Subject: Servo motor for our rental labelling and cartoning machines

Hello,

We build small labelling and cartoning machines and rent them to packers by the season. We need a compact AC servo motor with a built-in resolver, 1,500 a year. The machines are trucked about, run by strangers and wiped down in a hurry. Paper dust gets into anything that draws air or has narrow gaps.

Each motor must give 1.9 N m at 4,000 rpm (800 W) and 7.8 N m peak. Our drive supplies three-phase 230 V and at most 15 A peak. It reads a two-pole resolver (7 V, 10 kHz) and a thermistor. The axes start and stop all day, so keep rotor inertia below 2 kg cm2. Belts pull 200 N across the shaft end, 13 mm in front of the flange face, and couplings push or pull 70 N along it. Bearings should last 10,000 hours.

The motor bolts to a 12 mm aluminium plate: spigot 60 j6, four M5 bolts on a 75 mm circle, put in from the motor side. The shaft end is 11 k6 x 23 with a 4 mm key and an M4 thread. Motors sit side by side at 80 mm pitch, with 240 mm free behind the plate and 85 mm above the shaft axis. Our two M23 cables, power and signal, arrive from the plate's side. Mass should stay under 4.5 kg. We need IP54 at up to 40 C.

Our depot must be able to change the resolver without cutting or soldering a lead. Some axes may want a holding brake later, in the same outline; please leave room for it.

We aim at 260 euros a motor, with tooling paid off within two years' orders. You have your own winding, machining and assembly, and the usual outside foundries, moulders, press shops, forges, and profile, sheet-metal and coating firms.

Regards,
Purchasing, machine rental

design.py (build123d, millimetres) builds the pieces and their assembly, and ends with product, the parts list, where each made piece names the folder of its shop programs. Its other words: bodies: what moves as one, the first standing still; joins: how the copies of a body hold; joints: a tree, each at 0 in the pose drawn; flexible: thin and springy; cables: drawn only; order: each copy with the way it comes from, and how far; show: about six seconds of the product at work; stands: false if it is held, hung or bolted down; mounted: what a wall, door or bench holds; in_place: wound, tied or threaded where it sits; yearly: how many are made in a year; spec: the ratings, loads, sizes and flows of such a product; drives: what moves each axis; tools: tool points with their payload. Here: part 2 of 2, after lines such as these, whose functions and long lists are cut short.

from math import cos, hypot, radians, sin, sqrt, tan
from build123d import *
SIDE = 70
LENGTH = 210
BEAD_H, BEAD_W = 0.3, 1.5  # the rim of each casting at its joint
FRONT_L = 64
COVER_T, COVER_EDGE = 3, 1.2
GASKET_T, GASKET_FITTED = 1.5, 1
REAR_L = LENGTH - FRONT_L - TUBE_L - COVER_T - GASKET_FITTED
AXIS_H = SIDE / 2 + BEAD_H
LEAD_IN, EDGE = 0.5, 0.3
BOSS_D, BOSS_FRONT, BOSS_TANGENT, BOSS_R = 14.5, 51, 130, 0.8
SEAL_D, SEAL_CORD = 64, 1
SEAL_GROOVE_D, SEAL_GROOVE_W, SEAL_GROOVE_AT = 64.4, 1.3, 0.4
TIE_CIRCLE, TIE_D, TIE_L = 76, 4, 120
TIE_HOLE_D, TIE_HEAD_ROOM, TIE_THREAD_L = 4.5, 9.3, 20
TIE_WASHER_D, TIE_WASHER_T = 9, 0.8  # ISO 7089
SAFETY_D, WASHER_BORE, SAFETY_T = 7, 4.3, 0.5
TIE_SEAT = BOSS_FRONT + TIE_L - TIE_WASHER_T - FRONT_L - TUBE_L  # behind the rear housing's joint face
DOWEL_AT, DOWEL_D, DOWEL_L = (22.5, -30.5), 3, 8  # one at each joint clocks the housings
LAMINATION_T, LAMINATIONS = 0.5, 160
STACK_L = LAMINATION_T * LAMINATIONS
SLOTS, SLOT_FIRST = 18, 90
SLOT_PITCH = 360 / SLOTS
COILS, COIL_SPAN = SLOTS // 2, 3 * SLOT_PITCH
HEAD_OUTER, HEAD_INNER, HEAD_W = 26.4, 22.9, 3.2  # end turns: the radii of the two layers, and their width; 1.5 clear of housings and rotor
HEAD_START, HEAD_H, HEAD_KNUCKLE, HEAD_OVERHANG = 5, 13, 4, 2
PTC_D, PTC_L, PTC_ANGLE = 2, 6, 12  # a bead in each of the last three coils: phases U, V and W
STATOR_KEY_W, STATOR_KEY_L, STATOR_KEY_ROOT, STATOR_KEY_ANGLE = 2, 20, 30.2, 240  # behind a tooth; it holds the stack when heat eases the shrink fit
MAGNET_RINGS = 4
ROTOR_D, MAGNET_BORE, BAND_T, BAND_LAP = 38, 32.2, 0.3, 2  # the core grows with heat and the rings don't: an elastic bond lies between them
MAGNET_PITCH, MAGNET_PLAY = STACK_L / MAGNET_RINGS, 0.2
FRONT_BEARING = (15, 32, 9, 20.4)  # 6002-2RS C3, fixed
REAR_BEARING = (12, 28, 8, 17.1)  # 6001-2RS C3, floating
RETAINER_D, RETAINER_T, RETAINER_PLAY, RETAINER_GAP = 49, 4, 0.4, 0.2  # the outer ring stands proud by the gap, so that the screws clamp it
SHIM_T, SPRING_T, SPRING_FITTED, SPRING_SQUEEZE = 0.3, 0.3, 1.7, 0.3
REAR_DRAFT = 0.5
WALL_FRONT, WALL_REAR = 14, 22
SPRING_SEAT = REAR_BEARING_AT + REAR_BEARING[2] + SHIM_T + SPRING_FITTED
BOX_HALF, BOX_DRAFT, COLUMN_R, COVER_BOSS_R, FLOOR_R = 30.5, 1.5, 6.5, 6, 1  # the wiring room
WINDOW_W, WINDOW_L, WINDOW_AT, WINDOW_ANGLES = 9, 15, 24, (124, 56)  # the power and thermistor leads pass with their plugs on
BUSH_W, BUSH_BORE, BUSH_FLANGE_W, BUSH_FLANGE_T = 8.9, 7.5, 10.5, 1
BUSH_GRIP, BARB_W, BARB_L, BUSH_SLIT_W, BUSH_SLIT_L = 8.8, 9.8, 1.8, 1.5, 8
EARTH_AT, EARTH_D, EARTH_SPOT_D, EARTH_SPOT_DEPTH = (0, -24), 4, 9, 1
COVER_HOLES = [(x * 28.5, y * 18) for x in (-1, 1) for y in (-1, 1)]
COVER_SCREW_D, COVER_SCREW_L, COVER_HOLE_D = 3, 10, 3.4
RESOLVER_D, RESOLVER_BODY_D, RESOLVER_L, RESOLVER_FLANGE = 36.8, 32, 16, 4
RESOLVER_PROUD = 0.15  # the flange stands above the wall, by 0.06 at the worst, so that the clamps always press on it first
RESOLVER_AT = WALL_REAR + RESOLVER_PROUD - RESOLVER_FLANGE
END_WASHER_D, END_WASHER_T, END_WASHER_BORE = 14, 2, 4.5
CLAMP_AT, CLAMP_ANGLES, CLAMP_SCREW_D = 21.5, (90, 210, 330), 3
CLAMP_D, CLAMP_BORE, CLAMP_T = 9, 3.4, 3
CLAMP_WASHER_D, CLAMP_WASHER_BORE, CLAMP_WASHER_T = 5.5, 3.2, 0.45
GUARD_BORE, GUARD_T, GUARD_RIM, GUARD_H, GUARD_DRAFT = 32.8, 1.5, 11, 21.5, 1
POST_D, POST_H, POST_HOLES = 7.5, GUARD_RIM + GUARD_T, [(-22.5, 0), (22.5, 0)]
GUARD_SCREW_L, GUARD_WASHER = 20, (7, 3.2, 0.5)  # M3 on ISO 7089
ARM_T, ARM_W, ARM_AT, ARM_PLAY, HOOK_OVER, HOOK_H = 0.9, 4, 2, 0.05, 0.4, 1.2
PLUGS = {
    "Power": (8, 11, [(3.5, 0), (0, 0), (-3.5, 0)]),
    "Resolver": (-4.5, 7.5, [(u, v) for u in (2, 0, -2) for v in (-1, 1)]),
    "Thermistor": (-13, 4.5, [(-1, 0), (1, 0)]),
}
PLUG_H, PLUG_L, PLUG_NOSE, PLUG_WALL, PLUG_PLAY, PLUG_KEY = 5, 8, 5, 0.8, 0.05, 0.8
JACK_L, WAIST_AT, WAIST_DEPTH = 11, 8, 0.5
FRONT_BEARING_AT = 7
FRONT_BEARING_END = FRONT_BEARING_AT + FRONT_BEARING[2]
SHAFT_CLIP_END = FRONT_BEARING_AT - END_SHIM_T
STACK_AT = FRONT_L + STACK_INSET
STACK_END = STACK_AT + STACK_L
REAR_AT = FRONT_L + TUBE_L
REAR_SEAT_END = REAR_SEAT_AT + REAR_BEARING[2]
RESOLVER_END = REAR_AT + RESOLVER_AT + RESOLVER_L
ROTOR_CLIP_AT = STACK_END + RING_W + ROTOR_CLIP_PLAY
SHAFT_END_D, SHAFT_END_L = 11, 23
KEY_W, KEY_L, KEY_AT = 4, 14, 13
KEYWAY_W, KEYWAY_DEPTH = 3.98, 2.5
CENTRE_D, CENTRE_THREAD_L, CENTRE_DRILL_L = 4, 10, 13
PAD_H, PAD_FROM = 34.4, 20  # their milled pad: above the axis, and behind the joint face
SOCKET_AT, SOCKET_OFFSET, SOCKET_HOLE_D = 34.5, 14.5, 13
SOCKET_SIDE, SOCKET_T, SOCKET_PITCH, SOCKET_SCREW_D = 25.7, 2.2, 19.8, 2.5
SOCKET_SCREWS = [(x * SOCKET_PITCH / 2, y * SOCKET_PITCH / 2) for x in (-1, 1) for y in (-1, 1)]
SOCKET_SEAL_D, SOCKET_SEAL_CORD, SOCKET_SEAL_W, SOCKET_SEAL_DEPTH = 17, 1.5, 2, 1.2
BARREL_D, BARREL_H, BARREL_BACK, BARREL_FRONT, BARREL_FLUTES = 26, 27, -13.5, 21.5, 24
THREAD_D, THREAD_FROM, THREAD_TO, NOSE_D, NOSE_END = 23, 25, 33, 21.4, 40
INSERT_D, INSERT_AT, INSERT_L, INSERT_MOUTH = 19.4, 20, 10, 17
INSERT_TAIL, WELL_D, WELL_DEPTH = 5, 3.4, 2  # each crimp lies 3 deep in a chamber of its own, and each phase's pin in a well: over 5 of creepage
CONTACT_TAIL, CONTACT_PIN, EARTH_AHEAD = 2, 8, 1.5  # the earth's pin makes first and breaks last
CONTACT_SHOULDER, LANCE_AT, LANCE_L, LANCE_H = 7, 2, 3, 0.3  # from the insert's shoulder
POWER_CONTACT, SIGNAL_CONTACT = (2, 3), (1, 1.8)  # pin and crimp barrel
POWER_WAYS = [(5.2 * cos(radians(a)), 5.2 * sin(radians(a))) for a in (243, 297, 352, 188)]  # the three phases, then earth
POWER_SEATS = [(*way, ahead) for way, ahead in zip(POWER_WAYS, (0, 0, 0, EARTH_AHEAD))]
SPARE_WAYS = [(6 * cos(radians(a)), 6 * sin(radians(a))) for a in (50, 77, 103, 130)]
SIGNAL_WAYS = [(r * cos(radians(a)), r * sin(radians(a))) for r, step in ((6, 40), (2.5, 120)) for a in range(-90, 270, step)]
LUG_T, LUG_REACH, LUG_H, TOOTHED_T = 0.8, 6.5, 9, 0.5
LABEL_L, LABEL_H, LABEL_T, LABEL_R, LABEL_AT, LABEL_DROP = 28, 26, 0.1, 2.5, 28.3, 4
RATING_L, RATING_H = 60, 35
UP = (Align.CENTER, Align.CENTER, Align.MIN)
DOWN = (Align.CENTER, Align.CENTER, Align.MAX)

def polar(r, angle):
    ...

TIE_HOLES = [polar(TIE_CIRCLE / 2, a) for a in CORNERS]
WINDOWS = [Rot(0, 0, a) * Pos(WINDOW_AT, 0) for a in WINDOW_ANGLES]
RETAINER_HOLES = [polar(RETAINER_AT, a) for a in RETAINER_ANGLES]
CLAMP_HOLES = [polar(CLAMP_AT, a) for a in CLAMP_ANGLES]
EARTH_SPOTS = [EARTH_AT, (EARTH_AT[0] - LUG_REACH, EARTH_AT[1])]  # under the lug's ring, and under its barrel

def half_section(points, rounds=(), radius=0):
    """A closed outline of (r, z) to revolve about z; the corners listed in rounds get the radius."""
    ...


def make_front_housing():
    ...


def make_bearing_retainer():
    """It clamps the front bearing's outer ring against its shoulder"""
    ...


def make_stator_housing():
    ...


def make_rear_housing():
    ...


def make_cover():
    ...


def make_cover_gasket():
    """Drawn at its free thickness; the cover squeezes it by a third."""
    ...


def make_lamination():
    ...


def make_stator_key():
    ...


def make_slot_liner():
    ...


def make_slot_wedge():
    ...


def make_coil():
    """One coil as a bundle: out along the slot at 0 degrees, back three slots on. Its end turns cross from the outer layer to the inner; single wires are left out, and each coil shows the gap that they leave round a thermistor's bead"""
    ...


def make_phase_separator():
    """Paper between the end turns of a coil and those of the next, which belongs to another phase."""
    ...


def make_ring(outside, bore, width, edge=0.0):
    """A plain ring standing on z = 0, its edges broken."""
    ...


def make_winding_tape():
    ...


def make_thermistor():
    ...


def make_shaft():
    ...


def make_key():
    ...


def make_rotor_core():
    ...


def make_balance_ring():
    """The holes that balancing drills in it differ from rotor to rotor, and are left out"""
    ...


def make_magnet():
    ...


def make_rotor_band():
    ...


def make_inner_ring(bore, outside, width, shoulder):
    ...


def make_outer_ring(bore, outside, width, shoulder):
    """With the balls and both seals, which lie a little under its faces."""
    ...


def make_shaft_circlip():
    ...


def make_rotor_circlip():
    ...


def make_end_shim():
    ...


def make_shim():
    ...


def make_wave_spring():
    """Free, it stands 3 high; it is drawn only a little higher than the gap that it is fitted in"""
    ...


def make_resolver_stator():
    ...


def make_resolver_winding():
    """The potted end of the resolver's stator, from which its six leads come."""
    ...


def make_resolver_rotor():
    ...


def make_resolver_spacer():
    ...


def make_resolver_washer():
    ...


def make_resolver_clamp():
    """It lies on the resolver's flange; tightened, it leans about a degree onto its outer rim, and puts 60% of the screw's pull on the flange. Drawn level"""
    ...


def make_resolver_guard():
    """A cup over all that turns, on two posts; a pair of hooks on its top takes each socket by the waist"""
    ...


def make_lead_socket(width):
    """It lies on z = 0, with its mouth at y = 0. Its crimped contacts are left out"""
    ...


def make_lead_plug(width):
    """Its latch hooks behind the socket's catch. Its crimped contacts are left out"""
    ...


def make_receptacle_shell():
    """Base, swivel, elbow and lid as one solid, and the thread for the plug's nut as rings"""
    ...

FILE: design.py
def contact_outline(pin, barrel):
    """(r, z) from the tail to the tip, with z = 0 at the insert's shoulder. Its sprung lance is drawn as a full cone"""
    p, b, tip = pin / 2, barrel / 2, INSERT_L + CONTACT_PIN
    return [(0, -CONTACT_TAIL), (b, -CONTACT_TAIL), (b, LANCE_AT), (b + LANCE_H, LANCE_AT), (b, LANCE_AT + LANCE_L), (b, CONTACT_SHOULDER), (p, CONTACT_SHOULDER), (p, tip - p / 2), (p / 2, tip), (0, tip)]


def make_contact(pin, barrel):
    with BuildPart() as contact:
        revolve(half_section(contact_outline(pin, barrel)))
    return contact.part


def make_insert(power_seats, signal_ways):
    with BuildPart() as insert:
        Cylinder(INSERT_D / 2, NOSE_END - INSERT_AT, align=UP)
        Cylinder(INSERT_MOUTH / 2 - 0.1, INSERT_TAIL, align=DOWN)
        with Locations((0, 0, INSERT_L)):
            Cylinder(INSERT_MOUTH / 2, NOSE_END, align=UP, mode=Mode.SUBTRACT)
        with Locations((0, INSERT_MOUTH / 2, INSERT_L)):  # the key that the plug finds
            Box(2, 2, CONTACT_PIN, align=UP)
        for seats, (pin, barrel) in ((power_seats, POWER_CONTACT), (signal_ways, SIGNAL_CONTACT)):
            for seat in seats:
                with Locations(seat):
                    add(make_contact(pin, barrel), mode=Mode.SUBTRACT)
                    Cylinder(barrel / 2, 2 * INSERT_TAIL, align=DOWN, mode=Mode.SUBTRACT)
        for u, v, _ in power_seats[:-1]:
            with Locations((u, v, INSERT_L)):
                Cylinder(WELL_D / 2, WELL_DEPTH, align=DOWN, mode=Mode.SUBTRACT)
    return insert.part


def make_earth_lug():
    with BuildPart() as lug:
        Cylinder(EARTH_D, LUG_T, align=UP)
        Box(3, LUG_REACH, LUG_T, align=(Align.CENTER, Align.MIN, Align.MIN))
        with Locations((0, LUG_REACH)):
            Cylinder(1.6, LUG_H, align=UP)
        Hole(EARTH_D / 2 + 0.15)
    return lug.part


def make_toothed_washer():
    with BuildPart() as washer:
        add(make_ring(2 * EARTH_D, WASHER_BORE, TOOTHED_T))
        with PolarLocations(EARTH_D, 11):
            Box(2, 0.6, 2 * TOOTHED_T, mode=Mode.SUBTRACT)
    return washer.part


def make_lead_bush():
    """Oval; its four barbed arms spring out in front of the bearing wall."""
    straight, tip = WINDOW_L - WINDOW_W, -BUSH_GRIP - BARB_L

    def oval(width, z):
        with BuildSketch(Plane.XY.offset(z)) as outline:
            SlotCenterToCenter(straight, width, rotation=90)
        return outline.sketch

    with BuildPart() as bush:
        extrude(oval(BUSH_FLANGE_W, 0), BUSH_FLANGE_T)
        extrude(oval(BUSH_W, 0), -BUSH_GRIP)
        loft([oval(BARB_W, -BUSH_GRIP), oval(BUSH_W - 2 * EDGE, tip)], ruled=True)
        extrude(oval(BUSH_BORE, tip), BUSH_FLANGE_T - tip, mode=Mode.SUBTRACT)
        with Locations((0, 0, tip)):
            with PolarLocations(0, 2, 0, 180):
                Box(2 * WINDOW_L, BUSH_SLIT_W, BUSH_SLIT_L, align=UP, mode=Mode.SUBTRACT)
    return bush.part


def make_safety_washer():
    """Conical and serrated; drawn flat, as it is when tightened"""
    return make_ring(SAFETY_D, WASHER_BORE, SAFETY_T)


def make_clamp_washer():
    return make_ring(CLAMP_WASHER_D, CLAMP_WASHER_BORE, CLAMP_WASHER_T)


def make_dowel():
    with BuildPart() as dowel:
        Cylinder(DOWEL_D / 2, DOWEL_L, align=UP)
        chamfer(dowel.edges().filter_by(GeomType.CIRCLE), EDGE)
    return dowel.part


def make_label(length, height):
    with BuildPart() as label:
        with BuildSketch():
            RectangleRounded(length, height, LABEL_R)
        extrude(amount=LABEL_T)
    return label.part


def make_o_ring(bore, cord):
    with BuildPart() as ring:
        Torus((bore + cord) / 2, cord / 2)
    return ring.part


def make_screw(d, length, head, key):
    """head: (r, z) from the shank round to the top; key: the socket's width across flats."""
    tip, top = 0.12 * d, head[-1][1]
    with BuildPart() as screw:
        revolve(half_section([(0, -length), (d / 2 - tip, -length), (d / 2, tip - length), *head, (0, top)]))
        with BuildSketch(Plane.XY.offset(top)):
            RegularPolygon(key / 2, 6, major_radius=False)
        extrude(amount=-0.45 * d, mode=Mode.SUBTRACT)
    return screw.part


def make_cap_screw(d, length):
    r, key = {3: (2.75, 2.5), 4: (3.5, 3)}[d]
    return make_screw(d, length, [(d / 2, 0), (r, 0), (r, 0.9 * d), (0.9 * r, d)], key)


def make_button_screw(d, length):
    r, top, key = {2.5: (2.35, 1.4, 1.5), 3: (2.85, 1.65, 2)}[d]
    return make_screw(d, length, [(d / 2, 0), (r, 0), (r, 0.25), (0.9 * r, 0.45 * top), (0.68 * r, 0.78 * top), (0.42 * r, top)], key)


def station(behind, x=0.0, y=0.0, turn=0.0):
    """A place so far behind the flange face, with z toward the shaft end."""
    return Pos(-behind, x, AXIS_H + y) * Location(Plane.YZ) * Rot(0, 0, turn)


def rearward(behind, x=0.0, y=0.0, turn=0.0):
    """The same with z toward the cover."""
    return station(behind, x, y, turn) * Rot(0, 180, 0)


def on_guard(name):
    """The mating face of an inner plug and its socket."""
    return rearward(REAR_AT + WALL_REAR) * Pos(PLUGS[name][0], ARM_AT - WAIST_AT, GUARD_H)


def socket(side):
    """The middle of a receptacle's flange: -1 the power receptacle, 1 the signal receptacle."""
    return Pos(-REAR_AT - SOCKET_AT, side * SOCKET_OFFSET, AXIS_H + PAD_H)


def in_barrel(side, along, u=0.0, v=0.0):
    return station(REAR_AT + SOCKET_AT - along, side * SOCKET_OFFSET + u, PAD_H + BARREL_H + v)


def spot(behind, x, y):
    return Vector(-behind, x, AXIS_H + y)


def lead(d, colour, *corners):
    """A lead through these corners, each rounded to a little over three diameters."""
    ways = [(b - a).normalized() for a, b in zip(corners, corners[1:])]
    points = [(corners[0], ways[0])]
    for corner, before, after in zip(corners[1:], ways, ways[1:]):
        reach = max(3.5 * d * tan(radians(before.get_angle(after) / 2)), d)
        points += [(corner - before * reach, before), (corner + after * reach, after)]
    points.append((corners[-1], ways[-1]))
    return {"d": d, "finish": f"{colour} plastic", "through": [["frame", [round(c, 2) for c in p], [round(c, 3) for c in w]] for p, w in points]}


def elbow(side, way):
    """A lead's three last corners: under its receptacle, the bend in the elbow, and the tail of its contact."""
    u, v, ahead = (*way, 0)[:3]
    bend = in_barrel(side, -0.8 * v, 0.8 * u, 0.9 * v).position
    return [spot(-bend.X, bend.Y, BOX_HALF - 3), bend, in_barrel(side, INSERT_AT - CONTACT_TAIL + ahead, u, v).position]


def tail(name, k, along):
    """On the line of an inner plug's lead, so far above the mating face."""
    u, v = PLUGS[name][2][k]
    return (on_guard(name) * Pos(u, along, PLUG_H / 2 + v)).position


def wiring():
    """The stator's leads loop round the guard to their plugs, with length enough to be fed through before the rear housing closes; their lacing is left out"""
    heads, wall = STACK_END + HEAD_H, REAR_AT + WALL_REAR
    power_d, link_d, signal_d = 1.5, 1, 0.8
    lane_x, lane_at = GUARD_BORE / 2 + GUARD_T + 2 * power_d, wall + POST_H + 6.5  # beside the guard, over its screws
    past_guard = JACK_L + 13
    leads = []

    def in_window(window, out, across):
        return tuple((WINDOWS[window] * Pos(out, across)).position)[:2]

    def to_plug(d, colour, first, at, name, k, turn, drop):
        """From the end turns through a window, down the guard's side and up into the plug."""
        x, lane, bottom = lane_x if at[0] > 0 else -lane_x, lane_at + k * (d + 0.3), tail(name, k, -PLUG_L - drop)
        leads.append(lead(d, colour, *first, spot(wall + turn, *at), spot(lane, x, 5), spot(lane, x, bottom.Z - AXIS_H), bottom, tail(name, k, -PLUG_L)))

    # Phases U, V and W start on the first three coils
    lying = heads + power_d / 2
    for k, (colour, angles, at) in enumerate((("grey", (4 * SLOT_PITCH, 3 * SLOT_PITCH), in_window(0, -1, 4)), ("brown", (), in_window(0, 2.2, 1.2)), ("black", (5,), in_window(0, 0, -3.5)))):
        first = [*[spot(lying, *polar(HEAD_OUTER, SLOT_FIRST + a)) for a in angles], spot(lying if angles else heads, *at)]
        to_plug(power_d, colour, first, at, "Power", k, 7 + 2 * k, 6.5 + 2.3 * k)
        leads.append(lead(power_d, colour, tail("Power", k, JACK_L), tail("Power", k, past_guard), *elbow(-1, POWER_SEATS[k])))
    # The three coils of each phase in series, and the star point
    for k in range(COILS - 1):
        first = SLOT_FIRST + 2 * SLOT_PITCH * k + COIL_SPAN
        r, span = (HEAD_OUTER, COIL_SPAN) if k < COILS - 3 else (HEAD_INNER, 2 * SLOT_PITCH - HEAD_OVERHANG)
        leads.append(lead(link_d, "white", *[spot(heads + lift, *polar(HEAD_INNER + (r - HEAD_INNER) * f, first + span * f)) for f, lift in ((0, 0), (0.25, 3), (0.75, 3), (1, 0))]))
    # Earth
    lug, low = wall - EARTH_SPOT_DEPTH + TOOTHED_T + LUG_H, lane_at - 1.8
    x, y = EARTH_SPOTS[1]
    leads.append(lead(power_d, "green", spot(lug, x, y), spot(lug + 6, x, y), spot(low, power_d - lane_x, y + 2), spot(low, -lane_x - 2 * power_d, 7), *elbow(-1, POWER_SEATS[3])))
    # The three thermistors in series
    beads = [SLOT_FIRST + 2 * SLOT_PITCH * k + PTC_ANGLE for k in range(COILS - 3, COILS)]
    for a, b in zip(beads, beads[1:]):
        leads.append(lead(signal_d, "blue", *[spot(heads + lift, *polar(HEAD_OUTER + out, a + (b - a) * f)) for f, out, lift in ((0, 0, 0), (0.2, 1.5, 1), (0.8, 1.5, 1), (1, 0, 0))]))
    back = in_window(1, 2.5, -1)
    round_heads = [spot(heads + lift, *polar(HEAD_OUTER + out, beads[0] + a)) for a, out, lift in ((0, 0, 0), (8, 2, 2), (26, 2.4, 2), (44, 2.4, 2), (62, 2.4, 2))]
    last = polar(HEAD_OUTER, beads[-1])
    to_plug(signal_d, "blue", [*round_heads, spot(heads + 2, *back)], back, "Thermistor", 0, 5, 4)
    to_plug(signal_d, "blue", [spot(heads, *last)], last, "Thermistor", 1, 7, 6)
    for k in range(2):
        leads.append(lead(signal_d, "blue", tail("Thermistor", k, JACK_L), tail("Thermistor", k, JACK_L + 6), *elbow(1, SIGNAL_WAYS[2 - k])))
    # Resolver: excitation, cosine and sine; the loop lets its stator be turned to the zero
    for k, (colour, way) in enumerate(zip(("orange", "white", "red", "black", "yellow", "blue"), (7, 8, 6, 0, 9, 10))):
        bottom = tail("Resolver", k, -PLUG_L - 9 - 2 * (k % 2))
        behind = RESOLVER_END - 2.5 - 1.5 * (k % 2)
        start = spot(behind, bottom.Y, -sqrt(RESOLVER_BODY_D ** 2 / 4 - bottom.Y ** 2))
        leads.append(lead(signal_d, colour, start, spot(behind, bottom.Y, bottom.Z - AXIS_H), bottom, tail("Resolver", k, -PLUG_L)))
        leads.append(lead(signal_d, colour, tail("Resolver", k, JACK_L), tail("Resolver", k, past_guard + 2 * (k % 2)), *elbow(1, SIGNAL_WAYS[way])))
    return leads


if __name__ == "__main__":
    lamination, liner, wedge, coil, tape, magnet = make_lamination(), make_slot_liner(), make_slot_wedge(), make_coil(), make_winding_tape(), make_magnet()
    balance_ring, clamp, shell = make_balance_ring(), make_resolver_clamp(), make_receptacle_shell()
    housing_seal, socket_seal = make_o_ring(SEAL_D, SEAL_CORD), make_o_ring(SOCKET_SEAL_D, SOCKET_SEAL_CORD)
    separator, thermistor = make_phase_separator(), make_thermistor()
    tie_washer, guard_washer, guard_screw = make_ring(TIE_WASHER_D, WASHER_BORE, TIE_WASHER_T), make_ring(*GUARD_WASHER), make_cap_screw(CLAMP_SCREW_D, GUARD_SCREW_L)
    tie_screw, safety_washer, clamp_screw, clamp_washer = make_cap_screw(TIE_D, TIE_L), make_safety_washer(), make_cap_screw(CLAMP_SCREW_D, 10), make_clamp_washer()
    socket_screw, cover_screw, dowel, bush = make_button_screw(SOCKET_SCREW_D, 6), make_button_screw(COVER_SCREW_D, COVER_SCREW_L), make_dowel(), make_lead_bush()
    power_contact, signal_contact = make_contact(*POWER_CONTACT), make_contact(*SIGNAL_CONTACT)
    middle, wall = STACK_AT + STACK_L / 2, REAR_AT + WALL_REAR
    slots = [station(middle, turn=SLOT_FIRST + SLOT_PITCH * k) for k in range(SLOTS)]
    earth = wall - EARTH_SPOT_DEPTH
    on_lug, on_resolver, on_flange = earth + TOOTHED_T + LUG_T, RESOLVER_END + END_WASHER_T, wall + RESOLVER_PROUD
    locked = [rearward(on_resolver), rearward(on_lug, *EARTH_AT)]
    clamped = [*[rearward(on_flange + CLAMP_T, x, y) for x, y in CLAMP_HOLES], *[rearward(FRONT_BEARING_END + RETAINER_T, x, y) for x, y in RETAINER_HOLES]]
    seal_at = SEAL_GROOVE_AT + SEAL_GROOVE_W / 2
    label_side = SIDE / 2 - (LABEL_AT - BEAD_W) * tan(radians(REAR_DRAFT))
    assembly = Compound(children=[
        station(0) * make_front_housing(),  # Front housing-1
        station(FRONT_L) * make_stator_housing(),  # Stator housing-1
        station(REAR_AT) * make_rear_housing(),  # Rear housing-1
        rearward(LENGTH - COVER_T) * make_cover(),  # Cover-1
        rearward(REAR_AT + REAR_L - (GASKET_T - GASKET_FITTED) / 2) * make_cover_gasket(),  # Cover gasket-1
        *[rearward(LENGTH, x, y) * cover_screw for x, y in COVER_HOLES],  # Cover screw
        *[station(behind) * housing_seal for behind in (FRONT_L + seal_at, REAR_AT - seal_at)],  # Housing O-ring
        *[place * safety_washer for place in locked],  # Safety washer
        *[rearward(REAR_AT + TIE_SEAT, x, y) * tie_washer for x, y in TIE_HOLES],  # Tie washer
        *[rearward(BOSS_FRONT + TIE_L, x, y) * tie_screw for x, y in TIE_HOLES],  # Tie screw
        *[station(behind + DOWEL_L / 2, *DOWEL_AT) * dowel for behind in (FRONT_L, REAR_AT)],  # Dowel
        *[station(STACK_AT + LAMINATION_T * (k + 1), turn=SLOT_FIRST) * lamination for k in range(LAMINATIONS)],  # Lamination
        station(middle, *polar(STATOR_KEY_ROOT, STATOR_KEY_ANGLE), STATOR_KEY_ANGLE) * make_stator_key(),  # Stator key-1
        *[place * liner for place in slots],  # Slot liner
        *[place * wedge for place in slots],  # Slot wedge
        *[place * coil for place in slots[::2]],  # Coil
        *[place * Pos(0, 0, z) * separator for z in (STACK_L / 2 + HEAD_START, -STACK_L / 2 - HEAD_H) for place in slots[::2]],  # Phase separator
        *[place * tape for place in (station(STACK_AT - HEAD_START), rearward(STACK_END + HEAD_START))],  # Winding tape
        *[place * Pos(*polar(HEAD_OUTER, PTC_ANGLE), -STACK_L / 2 - HEAD_H) * thermistor for place in slots[::2][-3:]],  # Thermistor
        station(0) * make_shaft(),  # Shaft-1
        station(-KEY_AT, 0, SHAFT_END_D / 2 - KEYWAY_DEPTH) * make_key(),  # Key-1
        station(STACK_END) * make_rotor_core(),  # Rotor core-1
        *[place * balance_ring for place in (station(STACK_AT), rearward(STACK_END))],  # Balance ring
        *[station(STACK_AT + MAGNET_PITCH * (k + 1) - MAGNET_PLAY / 2) * magnet for k in range(MAGNET_RINGS)],  # Magnet
        station(STACK_END + BAND_LAP) * make_rotor_band(),  # Rotor band-1
        rearward(ROTOR_CLIP_AT) * make_rotor_circlip(),  # Rotor circlip-1
        station(FRONT_BEARING_END) * make_inner_ring(*FRONT_BEARING),  # Front bearing inner ring-1
        station(FRONT_BEARING_END) * make_outer_ring(*FRONT_BEARING),  # Front bearing outer ring-1
        station(FRONT_BEARING_AT) * make_end_shim(),  # End shim-1
        station(SHAFT_CLIP_END, turn=180) * make_shaft_circlip(),  # Shaft circlip-1
        rearward(FRONT_BEARING_END) * make_bearing_retainer(),  # Bearing retainer-1
        station(REAR_SEAT_END) * make_inner_ring(*REAR_BEARING),  # Rear bearing inner ring-1
        station(REAR_SEAT_END) * make_outer_ring(*REAR_BEARING),  # Rear bearing outer ring-1
        rearward(REAR_SEAT_END) * make_shim(),  # Shim-1
        rearward(REAR_AT + SPRING_SEAT - (SPRING_FITTED + SPRING_T) / 2) * make_wave_spring(),  # Wave spring-1
        rearward(REAR_SEAT_END) * make_resolver_spacer(),  # Resolver spacer-1
        station(RESOLVER_END) * make_resolver_rotor(),  # Resolver rotor-1
        station(REAR_AT + RESOLVER_AT) * make_resolver_stator(),  # Resolver stator-1
        station(RESOLVER_END) * make_resolver_winding(),  # Resolver winding-1
        rearward(RESOLVER_END) * make_resolver_washer(),  # Resolver washer-1
        rearward(on_resolver + SAFETY_T) * make_cap_screw(CENTRE_D, 10),  # Resolver screw-1
        *[rearward(on_flange, x, y) * clamp for x, y in CLAMP_HOLES],  # Resolver clamp
        *[place * clamp_washer for place in clamped],  # Clamp washer
        *[place * Pos(0, 0, CLAMP_WASHER_T) * clamp_screw for place in clamped],  # Clamp screw
        rearward(wall) * make_resolver_guard(),  # Resolver guard-1
        *[rearward(wall + POST_H, x, y) * guard_washer for x, y in POST_HOLES],  # Guard washer
        *[rearward(wall + POST_H + GUARD_WASHER[2], x, y) * guard_screw for x, y in POST_HOLES],  # Guard screw
        on_guard("Power") * make_lead_socket(PLUGS["Power"][1]),  # Power lead socket-1
        on_guard("Power") * make_lead_plug(PLUGS["Power"][1]),  # Power lead plug-1
        on_guard("Resolver") * make_lead_socket(PLUGS["Resolver"][1]),  # Resolver lead socket-1
        on_guard("Resolver") * make_lead_plug(PLUGS["Resolver"][1]),  # Resolver lead plug-1
        on_guard("Thermistor") * make_lead_socket(PLUGS["Thermistor"][1]),  # Thermistor lead socket-1
        on_guard("Thermistor") * make_lead_plug(PLUGS["Thermistor"][1]),  # Thermistor lead plug-1
        *[rearward(wall, *polar(WINDOW_AT, a), a) * bush for a in WINDOW_ANGLES],  # Lead bush
        rearward(earth, *EARTH_AT) * make_toothed_washer(),  # Toothed washer-1
        rearward(earth + TOOTHED_T, *EARTH_AT, 90) * make_earth_lug(),  # Earth lug-1
        rearward(on_lug + SAFETY_T, *EARTH_AT) * make_cap_screw(EARTH_D, 8),  # Earth screw-1
        socket(-1) * shell,  # Power receptacle shell-1
        in_barrel(-1, INSERT_AT) * make_insert(POWER_SEATS, SPARE_WAYS),  # Power receptacle insert-1
        socket(1) * shell,  # Signal receptacle shell-1
        in_barrel(1, INSERT_AT) * make_insert([], SIGNAL_WAYS),  # Signal receptacle insert-1
        *[in_barrel(-1, INSERT_AT + ahead, u, v) * power_contact for u, v, ahead in POWER_SEATS],  # Power contact
        *[in_barrel(side, INSERT_AT, *way) * signal_contact for side, ways in ((1, SIGNAL_WAYS), (-1, SPARE_WAYS)) for way in ways],  # Signal contact
        *[socket(side) * Pos(0, 0, SOCKET_SEAL_DEPTH / 2) * socket_seal for side in (-1, 1)],  # Receptacle O-ring
        *[socket(side) * Pos(x, y, SOCKET_T) * socket_screw for side in (-1, 1) for x, y in SOCKET_SCREWS],  # Receptacle screw
        Pos(-REAR_AT - LABEL_AT, -label_side, AXIS_H - LABEL_DROP) * Rot(0, 0, -REAR_DRAFT) * Rot(90, 0, 0) * make_label(LABEL_L, LABEL_H),  # Warning label-1
        Pos(-middle, SIDE / 2, AXIS_H) * Rot(-90, 0, 0) * make_label(RATING_L, RATING_H),  # Rating label-1
    ])


def copies(name, count, first=1):
    return [f"{name}-{k}" for k in range(first, first + count)]


def put(names, way, travel):
    return {"put": [names] if isinstance(names, str) else names, "from": way, "travel": travel}


FRONT, REAR, TOP = [1, 0, 0], [-1, 0, 0], [0, 0, 1]
UNDER_BARREL, UNDER_LID = [[0, 0, 7], [NOSE_END, 0, 0]], [[0, 0, 7], [BARREL_BACK, 0, 0]]
UNPLUGGED = [[0, 0, -PLUG_NOSE - 1], [-15, 0, 0]]
STACK, LINERS, WEDGES = copies("Lamination", LAMINATIONS), copies("Slot liner", SLOTS), copies("Slot wedge", SLOTS)
KEYED = STACK[round((STACK_L - STATOR_KEY_L) / 2 / LAMINATION_T):round((STACK_L + STATOR_KEY_L) / 2 / LAMINATION_T)]
MAGNETS, SEPARATORS = copies("Magnet", MAGNET_RINGS), copies("Phase separator", 2 * COILS)
POWER_PINS = copies("Power contact", len(POWER_WAYS)) + copies("Signal contact", len(SPARE_WAYS), len(SIGNAL_WAYS) + 1)
SIGNAL_PINS = copies("Signal contact", len(SIGNAL_WAYS))
PAINT = "#1d1d1f paint"
POWER_SOCKET = "angled power receptacle M23 x 1, 8 poles, 630 V 30 A, IP67"
SIGNAL_SOCKET = "angled signal receptacle M23 x 1, 12 poles, 160 V 7 A, IP67"
RESOLVER = "frameless brushless resolver size 15, 36.8 outside, 10 bore, two poles, 7 V 10 kHz, ratio 0.5"
PLUG_RATINGS = {"Power": "3 poles, pitch 3.5, 400 V 16 A", "Resolver": "6 poles, pitch 2, 100 V 2 A", "Thermistor": "2 poles, pitch 2, 100 V 2 A"}

product = {
    "name": "AC servo motor with resolver, 70 mm frame, 1.9 N m",
    "yearly": 1500,
    "pieces": {
        "Front housing": {"folder": "front_housing", "material": "aluminium A356", "finish": PAINT},  # flange face and spigot stay bare, like all seats, joint faces and spot faces
        "Stator housing": {"folder": "stator_housing", "material": "aluminium 6063-T6", "finish": PAINT},
        "Rear housing": {"folder": "rear_housing", "material": "aluminium A356", "finish": PAINT},
        "Cover": {"folder": "cover", "material": "aluminium 5052-H32", "finish": PAINT},
        "Cover gasket": {"folder": "cover_gasket", "material": "foam", "finish": "black rubber"},  # closed-cell nitrile sponge
        "Lamination": {"folder": "lamination", "material": "electrical steel M400-50A", "finish": "steel"},  # bought fully annealed, and insulated on both sides with bonding varnish
        "Shaft": {"folder": "shaft", "material": "steel C45", "finish": "steel"},
        "Rotor core": {"folder": "rotor_core", "material": "alloy steel 42CrMo4", "finish": "steel"},
        "Balance ring": {"folder": "balance_ring", "material": "brass C360", "finish": "brass"},
        "Resolver spacer": {"folder": "resolver_spacer", "material": "stainless steel 303", "finish": "stainless steel"},
        "Resolver washer": {"folder": "resolver_washer", "material": "stainless steel 303", "finish": "stainless steel"},
        "Resolver clamp": {"folder": "resolver_clamp", "material": "stainless steel 303", "finish": "stainless steel"},
        "Bearing retainer": {"folder": "bearing_retainer", "material": "mild steel S235", "finish": "zinc steel"},
        "Resolver guard": {"folder": "resolver_guard", "material": "PA6 V0", "finish": "black plastic"},
        "Slot liner": {"bought": "creased slot liner, aramid paper 0.2, class F", "material": "aramid paper", "finish": "#e8dfc4 plastic", "grams": 0.3, "flexible": True},
        "Slot wedge": {"bought": "U-shaped slot wedge, polyester, class F", "material": "PET", "finish": "white plastic", "grams": 0.3},
        "Phase separator": {"bought": "phase insulation, aramid paper 0.2, class F", "material": "aramid paper", "finish": "#e8dfc4 plastic", "flexible": True},
        "Coil": {"bought": "enamelled copper winding wire 0.71 grade 2, 29 turns, for the 230 V 800 W motor stator", "material": "copper", "finish": "copper", "grams": 30},
        "Winding tape": {"bought": "glass cloth tape 7 mm, class F", "material": "fabric", "finish": "#f0ead8 fabric", "grams": 0.5},
        "Thermistor": {"bought": "bead of a triple PTC thermistor 140 C, DIN 44082, for motor protection", "finish": "blue plastic"},
        "Magnet": {"bought": "ring magnet NdFeB N42SH, 38 x 32.2 x 19.8, radially oriented, unmagnetised, for the motor rotor", "material": "neodymium", "finish": "nickel", "grams": 48},
        "Rotor band": {"bought": "aramid roving in epoxy, wound band", "material": "aramid", "finish": "#c9a227 plastic", "grams": 4, "flexible": True},  # limp only while it is wound; it cures hard
        "Key": {"bought": "parallel key DIN 6885 A 4 x 4 x 14", "material": "steel C45", "finish": "steel"},
        "Stator key": {"bought": "parallel key DIN 6885 B 2 x 2 x 20", "material": "steel C45", "finish": "steel"},
        "Front bearing inner ring": {"bought": "BEARING 6002"},  # both bearings are 2RS with C3 clearance, greased for life; the front one's seals close the shaft's opening
        "Front bearing outer ring": {"bought": "BEARING 6002"},
        "Rear bearing inner ring": {"bought": "BEARING 6001"},
        "Rear bearing outer ring": {"bought": "BEARING 6001"},
        "Shaft circlip": {"bought": "circlip DIN 471 15 x 1", "material": "spring steel", "finish": "blackened steel", "flexible": True},
        "Rotor circlip": {"bought": "circlip DIN 471 20 x 1.2", "material": "spring steel", "finish": "blackened steel", "flexible": True},
        "End shim": {"bought": "shim ring DIN 988 15 x 21 x 0.5, picked from a set of 0.3 to 0.7", "material": "spring steel", "finish": "steel"},
        "Shim": {"bought": "shim ring DIN 988 20 x 28 x 0.3", "material": "spring steel", "finish": "steel"},
        "Wave spring": {"bought": "wave spring washer 22 x 27.5 x 0.3 for a 28 bore, free height 3, 55 N at 1.7", "material": "spring steel", "finish": "blackened steel", "flexible": True},
        "Resolver stator": {"bought": RESOLVER, "material": "steel", "finish": "steel", "grams": 42},
        "Resolver winding": {"bought": RESOLVER, "material": "PBT-GF30", "finish": "black plastic", "grams": 8},

        "Lead bush": {"bought": "oval nylon snap bush for a 9 x 15 hole in an 8 wall", "material": "PA6", "finish": "white plastic"},
        "Dowel": {"bought": "ISO2338 3x8"},
        "Resolver rotor": {"bought": RESOLVER, "material": "steel", "finish": "copper", "grams": 22},
        "Power receptacle shell": {"bought": POWER_SOCKET, "material": "zinc", "finish": "zinc", "grams": 105},
        "Power receptacle insert": {"bought": POWER_SOCKET, "material": "PA6-GF30 V0", "finish": "#c8401c plastic", "grams": 4},
        "Signal receptacle shell": {"bought": SIGNAL_SOCKET, "material": "zinc", "finish": "zinc", "grams": 105},
        "Signal receptacle insert": {"bought": SIGNAL_SOCKET, "material": "PA6-GF30 V0", "finish": "#30352c plastic", "grams": 4},
        "Power contact": {"bought": "crimp pin contact 2 mm with locking lance, 30 A", "material": "brass", "finish": "gold"},
        "Signal contact": {"bought": "crimp pin contact 1 mm with locking lance, 7 A", "material": "brass", "finish": "gold"},
        **{f"{name} lead {half}": {"bought": f"keyed in-line {half} with crimp contacts, {rating}", "material": "PA6 V0", "finish": "white plastic"}
           for name, rating in PLUG_RATINGS.items() for half in ("socket", "plug")},
        "Earth lug": {"bought": "ring terminal M4, 1 mm2, bent up, for protective earth", "material": "copper", "finish": "tin"},
        "Toothed washer": {"bought": "toothed lock washer DIN 6798 A 4.3", "material": "spring steel", "finish": "zinc steel"},
        "Safety washer": {"bought": "serrated safety washer 4.3 x 7 x 0.5", "material": "spring steel", "finish": "blackened steel"},
        "Clamp washer": {"bought": "serrated safety washer 3.2 x 5.5 x 0.45", "material": "spring steel", "finish": "blackened steel"},
        "Housing O-ring": {"bought": "ORING 64x1", "material": "rubber FKM"},
        "Receptacle O-ring": {"bought": "ORING 17x1.5", "material": "rubber FKM"},
        "Tie screw": {"bought": "through-bolt M4 x 120 with hexagon socket head and locking patch, class 8.8", "material": "bolt steel 23MnB4", "finish": "blackened steel",
                      "threads": [{"male": True, "d": TIE_D, "pitch": 0.7, "from": [0, 0, TIE_THREAD_L - TIE_L], "to": [0, 0, -TIE_L]}]},
        "Tie washer": {"bought": "ISO7089 M4"},
        "Guard washer": {"bought": "ISO7089 M3"},
        "Guard screw": {"bought": "ISO4762 M3x20"},  # with a locking patch on the thread
        "Cover screw": {"bought": "ISO7380 M3x10", "finish": "blackened steel"},  # with a locking patch on the thread
        "Resolver screw": {"bought": "ISO4762 M4x10"},
        "Clamp screw": {"bought": "ISO4762 M3x10"},
        "Earth screw": {"bought": "ISO4762 M4x8"},
        "Receptacle screw": {"bought": "ISO7380 M2.5x6", "finish": "zinc steel"},  # with a locking patch on the thread
        "Warning label": {"bought": "self-adhesive warning label 28 x 26", "material": "PET", "finish": "white plastic"},
        "Rating label": {"bought": "self-adhesive rating label 60 x 35", "material": "PET", "finish": "#c8c8c8 plastic"},
    },
    "bodies": {
        "frame": ["Front housing-1"],
        "rotor": ["Shaft-1", "Key-1", "Rotor core-1", *copies("Balance ring", 2), *MAGNETS, "Rotor band-1", "Front bearing inner ring-1", "Rear bearing inner ring-1",
                  "End shim-1", "Shaft circlip-1", "Rotor circlip-1", "Resolver spacer-1", "Resolver rotor-1", "Resolver washer-1", "Safety washer-1", "Resolver screw-1"],
    },
    "joins": [
        *[[a, b, "glue"] for a, b in zip(STACK, STACK[1:])],
        *[[name, "Stator housing-1", "press"] for name in STACK],  # the housing is shrunk on hot
        *[["Stator key-1", name, "glue"] for name in KEYED],
        *[[name, STACK[0], "glue"] for name in LINERS],  # the varnish bonds key, liners, wedges, coils, separators, beads and tape to all that they touch
        *[[a, b, "glue"] for a, b in zip(WEDGES, LINERS)],
        *[[f"Coil-{k + 1}", LINERS[(2 * k + n) % SLOTS], "glue"] for k in range(COILS) for n in (0, 3)],
        *[[name, "Coil-1", "glue"] for name in copies("Winding tape", 2)],
        *[[name, f"Coil-{k % COILS + 1}", "glue"] for k, name in enumerate(SEPARATORS)],
        *[[bead, coil, "glue"] for bead, coil in zip(copies("Thermistor", 3), copies("Coil", 3, COILS - 2))],
        *[[name, "Shaft-1", "press"] for name in ("Key-1", "Front bearing inner ring-1", "Rear bearing inner ring-1")],
        *[[name, "Shaft-1", "press"] for name in ("Rotor core-1", *copies("Balance ring", 2))],  # shrunk on hot
        *[[name, "Rotor core-1", "glue"] for name in MAGNETS],  # elastic, neutral-curing silicone adhesive (an addition type), cured at 150 C while a split sleeve centres the rings on the band's seats
        *[["Rotor band-1", name, "glue"] for name in (*MAGNETS, *copies("Balance ring", 2))],  # by its own epoxy, cured at 130 C
        *[[name, "Shaft-1", "snap"] for name in ("Shaft circlip-1", "Rotor circlip-1")],
        *[[f"{name} lead socket-1", "Resolver guard-1", "snap"] for name in PLUGS],
        *[[f"{name} lead plug-1", f"{name} lead socket-1", "snap"] for name in PLUGS],
        *[[name, "Power receptacle insert-1", "snap"] for name in POWER_PINS],
        *[[name, "Signal receptacle insert-1", "snap"] for name in SIGNAL_PINS],
        *[[name, "Stator housing-1", "press"] for name in copies("Dowel", 2)],
        *[[name, "Rear housing-1", "snap"] for name in copies("Lead bush", 2)],
        ["Warning label-1", "Rear housing-1", "glue"],
        ["Rating label-1", "Stator housing-1", "glue"],
    ],
    "joints": [{"name": "shaft", "type": "hinge", "on": "frame", "moves": "rotor", "at": [0, 0, AXIS_H], "axis": [1, 0, 0]}],
    # Direct drive, rotor inertia 1.6 kg cm2: 87 turns a phase give 0.53 N m/A when warm; the peak, an estimate, is three times the 2.6 N m at standstill
    # The winding loses 50 W at the rated torque and 95 W at standstill; the heat leaves through the shrink fit, the housings and the flange.
    "drives": [{"joint": "shaft", "by": ["Coil-1", "Magnet-1"], "rated": 1.9, "peak": 7.8, "speed": 24000, "brake": False}],
    "tools": [{"on": "Shaft-1", "at": [KEY_AT, 0, AXIS_H], "payload_kg": 20}],
    # Supply, fuses, current limit and stop circuit are in the servo drive's own cabinet; its cables end at the two receptacles.
    # Power: 3 x 230 V, 3.7 A rated, 4.9 A at standstill, 15 A peak; contacts 1 to 3, leads of 0.75 mm2, by the power lead plug (16 A) to phases U, V and W; contact 4 straight to the earth lug.
    # The earth reaches the other housings through their bare joint faces, the cover through its bare feet, and the receptacles through their screws.
    # Resolver: 7 V 10 kHz 50 mA from the drive, and cosine and sine back to it; six signal contacts, leads of 0.14 mm2, by the resolver lead plug.
    # Thermistors: 2.5 V 1 mA from the drive's temperature input; two signal contacts, by the thermistor lead plug to the three beads in series. No brake, fan or stop button is fitted.
    "cables": wiring(),
    "order": [
        {"group": "stator", "steps": [
            {"put": STACK[:1]},
            *[put(name, REAR, 5) for name in STACK[1:]],
            put("Stator key-1", [0, *polar(1, STATOR_KEY_ANGLE)], 5),
            put(LINERS, REAR, 90),
            put(WEDGES, REAR, 100),  # they run in with the coils, on the inserter's blades
            *[{"put": [name], "in_place": "wound"} for name in copies("Coil", COILS)],  # wound on formers, then drawn into the slots
            put(SEPARATORS[:COILS], FRONT, 15),
            put(SEPARATORS[COILS:], REAR, 15),
            put(copies("Thermistor", 3), REAR, 10),
            {"put": copies("Winding tape", 2), "in_place": "wound"},  # then the leads get their plugs, and the winding is dipped in class F varnish, baked and flash-tested
            put("Stator housing-1", FRONT, 105),  # its registers and faces are finished once it has cooled on the stack
            put("Dowel-1", FRONT, 15),
            put("Dowel-2", REAR, 15),
        ]},
        {"group": "rotor", "steps": [
            {"put": ["Shaft-1"]},
            put("Balance ring-1", REAR, 130),
            put("Rotor core-1", REAR, 125),
            *[put(name, REAR, 130) for name in MAGNETS],
            put("Balance ring-2", REAR, 45),
            put("Rotor circlip-1", REAR, 40),
            {"put": ["Rotor band-1"], "in_place": "wound"},  # then the rotor is balanced, and magnetised in a skewed six-pole fixture that its keyway clocks
            put(["Rear bearing inner ring-1", "Rear bearing outer ring-1"], REAR, 35),
        ]},
        *[{"group": name, "steps": [
            {"put": [f"{name} insert-1"]},
            put(pins, REAR, 25),  # crimped to short leads, which are drawn through the elbow and then get their inner sockets and the earth lug
            put(f"{name} shell-1", REAR, 25),
            put(f"Receptacle O-ring-{k + 1}", [0, 0, -1], 5),
        ]} for k, (name, pins) in enumerate((("Power receptacle", POWER_PINS), ("Signal receptacle", SIGNAL_PINS)))],
        {"group": "rear end", "steps": [
            {"put": ["Rear housing-1"]},
            put(copies("Lead bush", 2), REAR, 40),
            put("Housing O-ring-2", FRONT, 10),
            put("Wave spring-1", FRONT, 25),
            put("Shim-1", FRONT, 25),
        ]},
        {"put": ["Front housing-1"]},
        put(["Front bearing inner ring-1", "Front bearing outer ring-1"], REAR, 70),
        put("Bearing retainer-1", REAR, 60),
        put(copies("Clamp washer", 3, 4), REAR, 55),
        put(copies("Clamp screw", 3, 4), REAR, 65),  # 0.8 N m
        put("Housing O-ring-1", REAR, 10),
        put("@rotor", REAR, 100),
        put("End shim-1", FRONT, 35),
        put("Shaft circlip-1", FRONT, 35),
        put("@stator", REAR, 140),  # on two guide studs in the tie screws' threads; the rear balance ring leads, and centres the rotor until the register takes over
        put("@rear end", REAR, 45),  # the stator's two plugs go through the bushes first
        put(copies("Tie washer", 4), REAR, 40),
        put(copies("Tie screw", 4), REAR, 160),  # crosswise, to 1.5 N m
        put("Resolver spacer-1", REAR, 45),
        put(["Resolver stator-1", "Resolver winding-1", "Resolver rotor-1"], REAR, 40),
        put("Resolver washer-1", REAR, 20),
        put("Safety washer-1", REAR, 20),
        put("Resolver screw-1", REAR, 30),
        put(copies("Resolver clamp", 3), REAR, 35),
        put(copies("Clamp washer", 3), REAR, 35),
        put(copies("Clamp screw", 3), REAR, 40),  # tightened once the resolver has been turned to its zero
        put("@Power receptacle", TOP, 20),  # each receptacle's sockets, and the earth lug, drop through its hole in the pad
        {"put": copies("Receptacle screw", 2), "path": UNDER_LID},
        {"put": copies("Receptacle screw", 2, 3), "path": UNDER_BARREL},
        put("@Signal receptacle", TOP, 45),
        {"put": copies("Receptacle screw", 2, 5), "path": UNDER_LID},
        {"put": copies("Receptacle screw", 2, 7), "path": UNDER_BARREL},
        put("Toothed washer-1", REAR, 35),
        put("Earth lug-1", REAR, 35),
        put("Safety washer-2", REAR, 35),
        put("Earth screw-1", REAR, 40),
        put("Resolver guard-1", REAR, 35),
        put(copies("Guard washer", 2), REAR, 20),
        put(copies("Guard screw", 2), REAR, 40),  # 0.25 N m
        put([f"{name} lead socket-1" for name in PLUGS], REAR, 15),
        {"put": [f"{name} lead plug-1" for name in PLUGS], "path": UNPLUGGED},
        put("Cover gasket-1", REAR, 10),
        put("Cover-1", REAR, 10),
        put(copies("Cover screw", 4), REAR, 15),
        put("Warning label-1", [0, -1, 0], 10),
        put("Rating label-1", [0, 1, 0], 10),
        put("Key-1", TOP, 10),
    ],
    "show": [
        {"move": {"shaft": 90}, "seconds": 0.7},
        {"move": {"shaft": 180}, "seconds": 0.7},
        {"move": {"shaft": 1080}, "seconds": 2.6},
        {"move": {"shaft": 0}, "seconds": 2},
    ],
    "stands": False,
    "mounted": ["Front housing-1"],
    "spec": {
        "size": [LENGTH + SHAFT_END_L, SIDE, 110], "grams": 3900, "volts": 230, "watts": 800, "ip": 54,
        "mates": [["Front housing-1", "PCD 75"]],
        "loads": [{"joint": "shaft", "newton_metres": 7.8}, {"on": "Shaft-1", "newtons": 200, "way": [0, 0, -1], "at": [KEY_AT, 0, AXIS_H]}],
    },
}
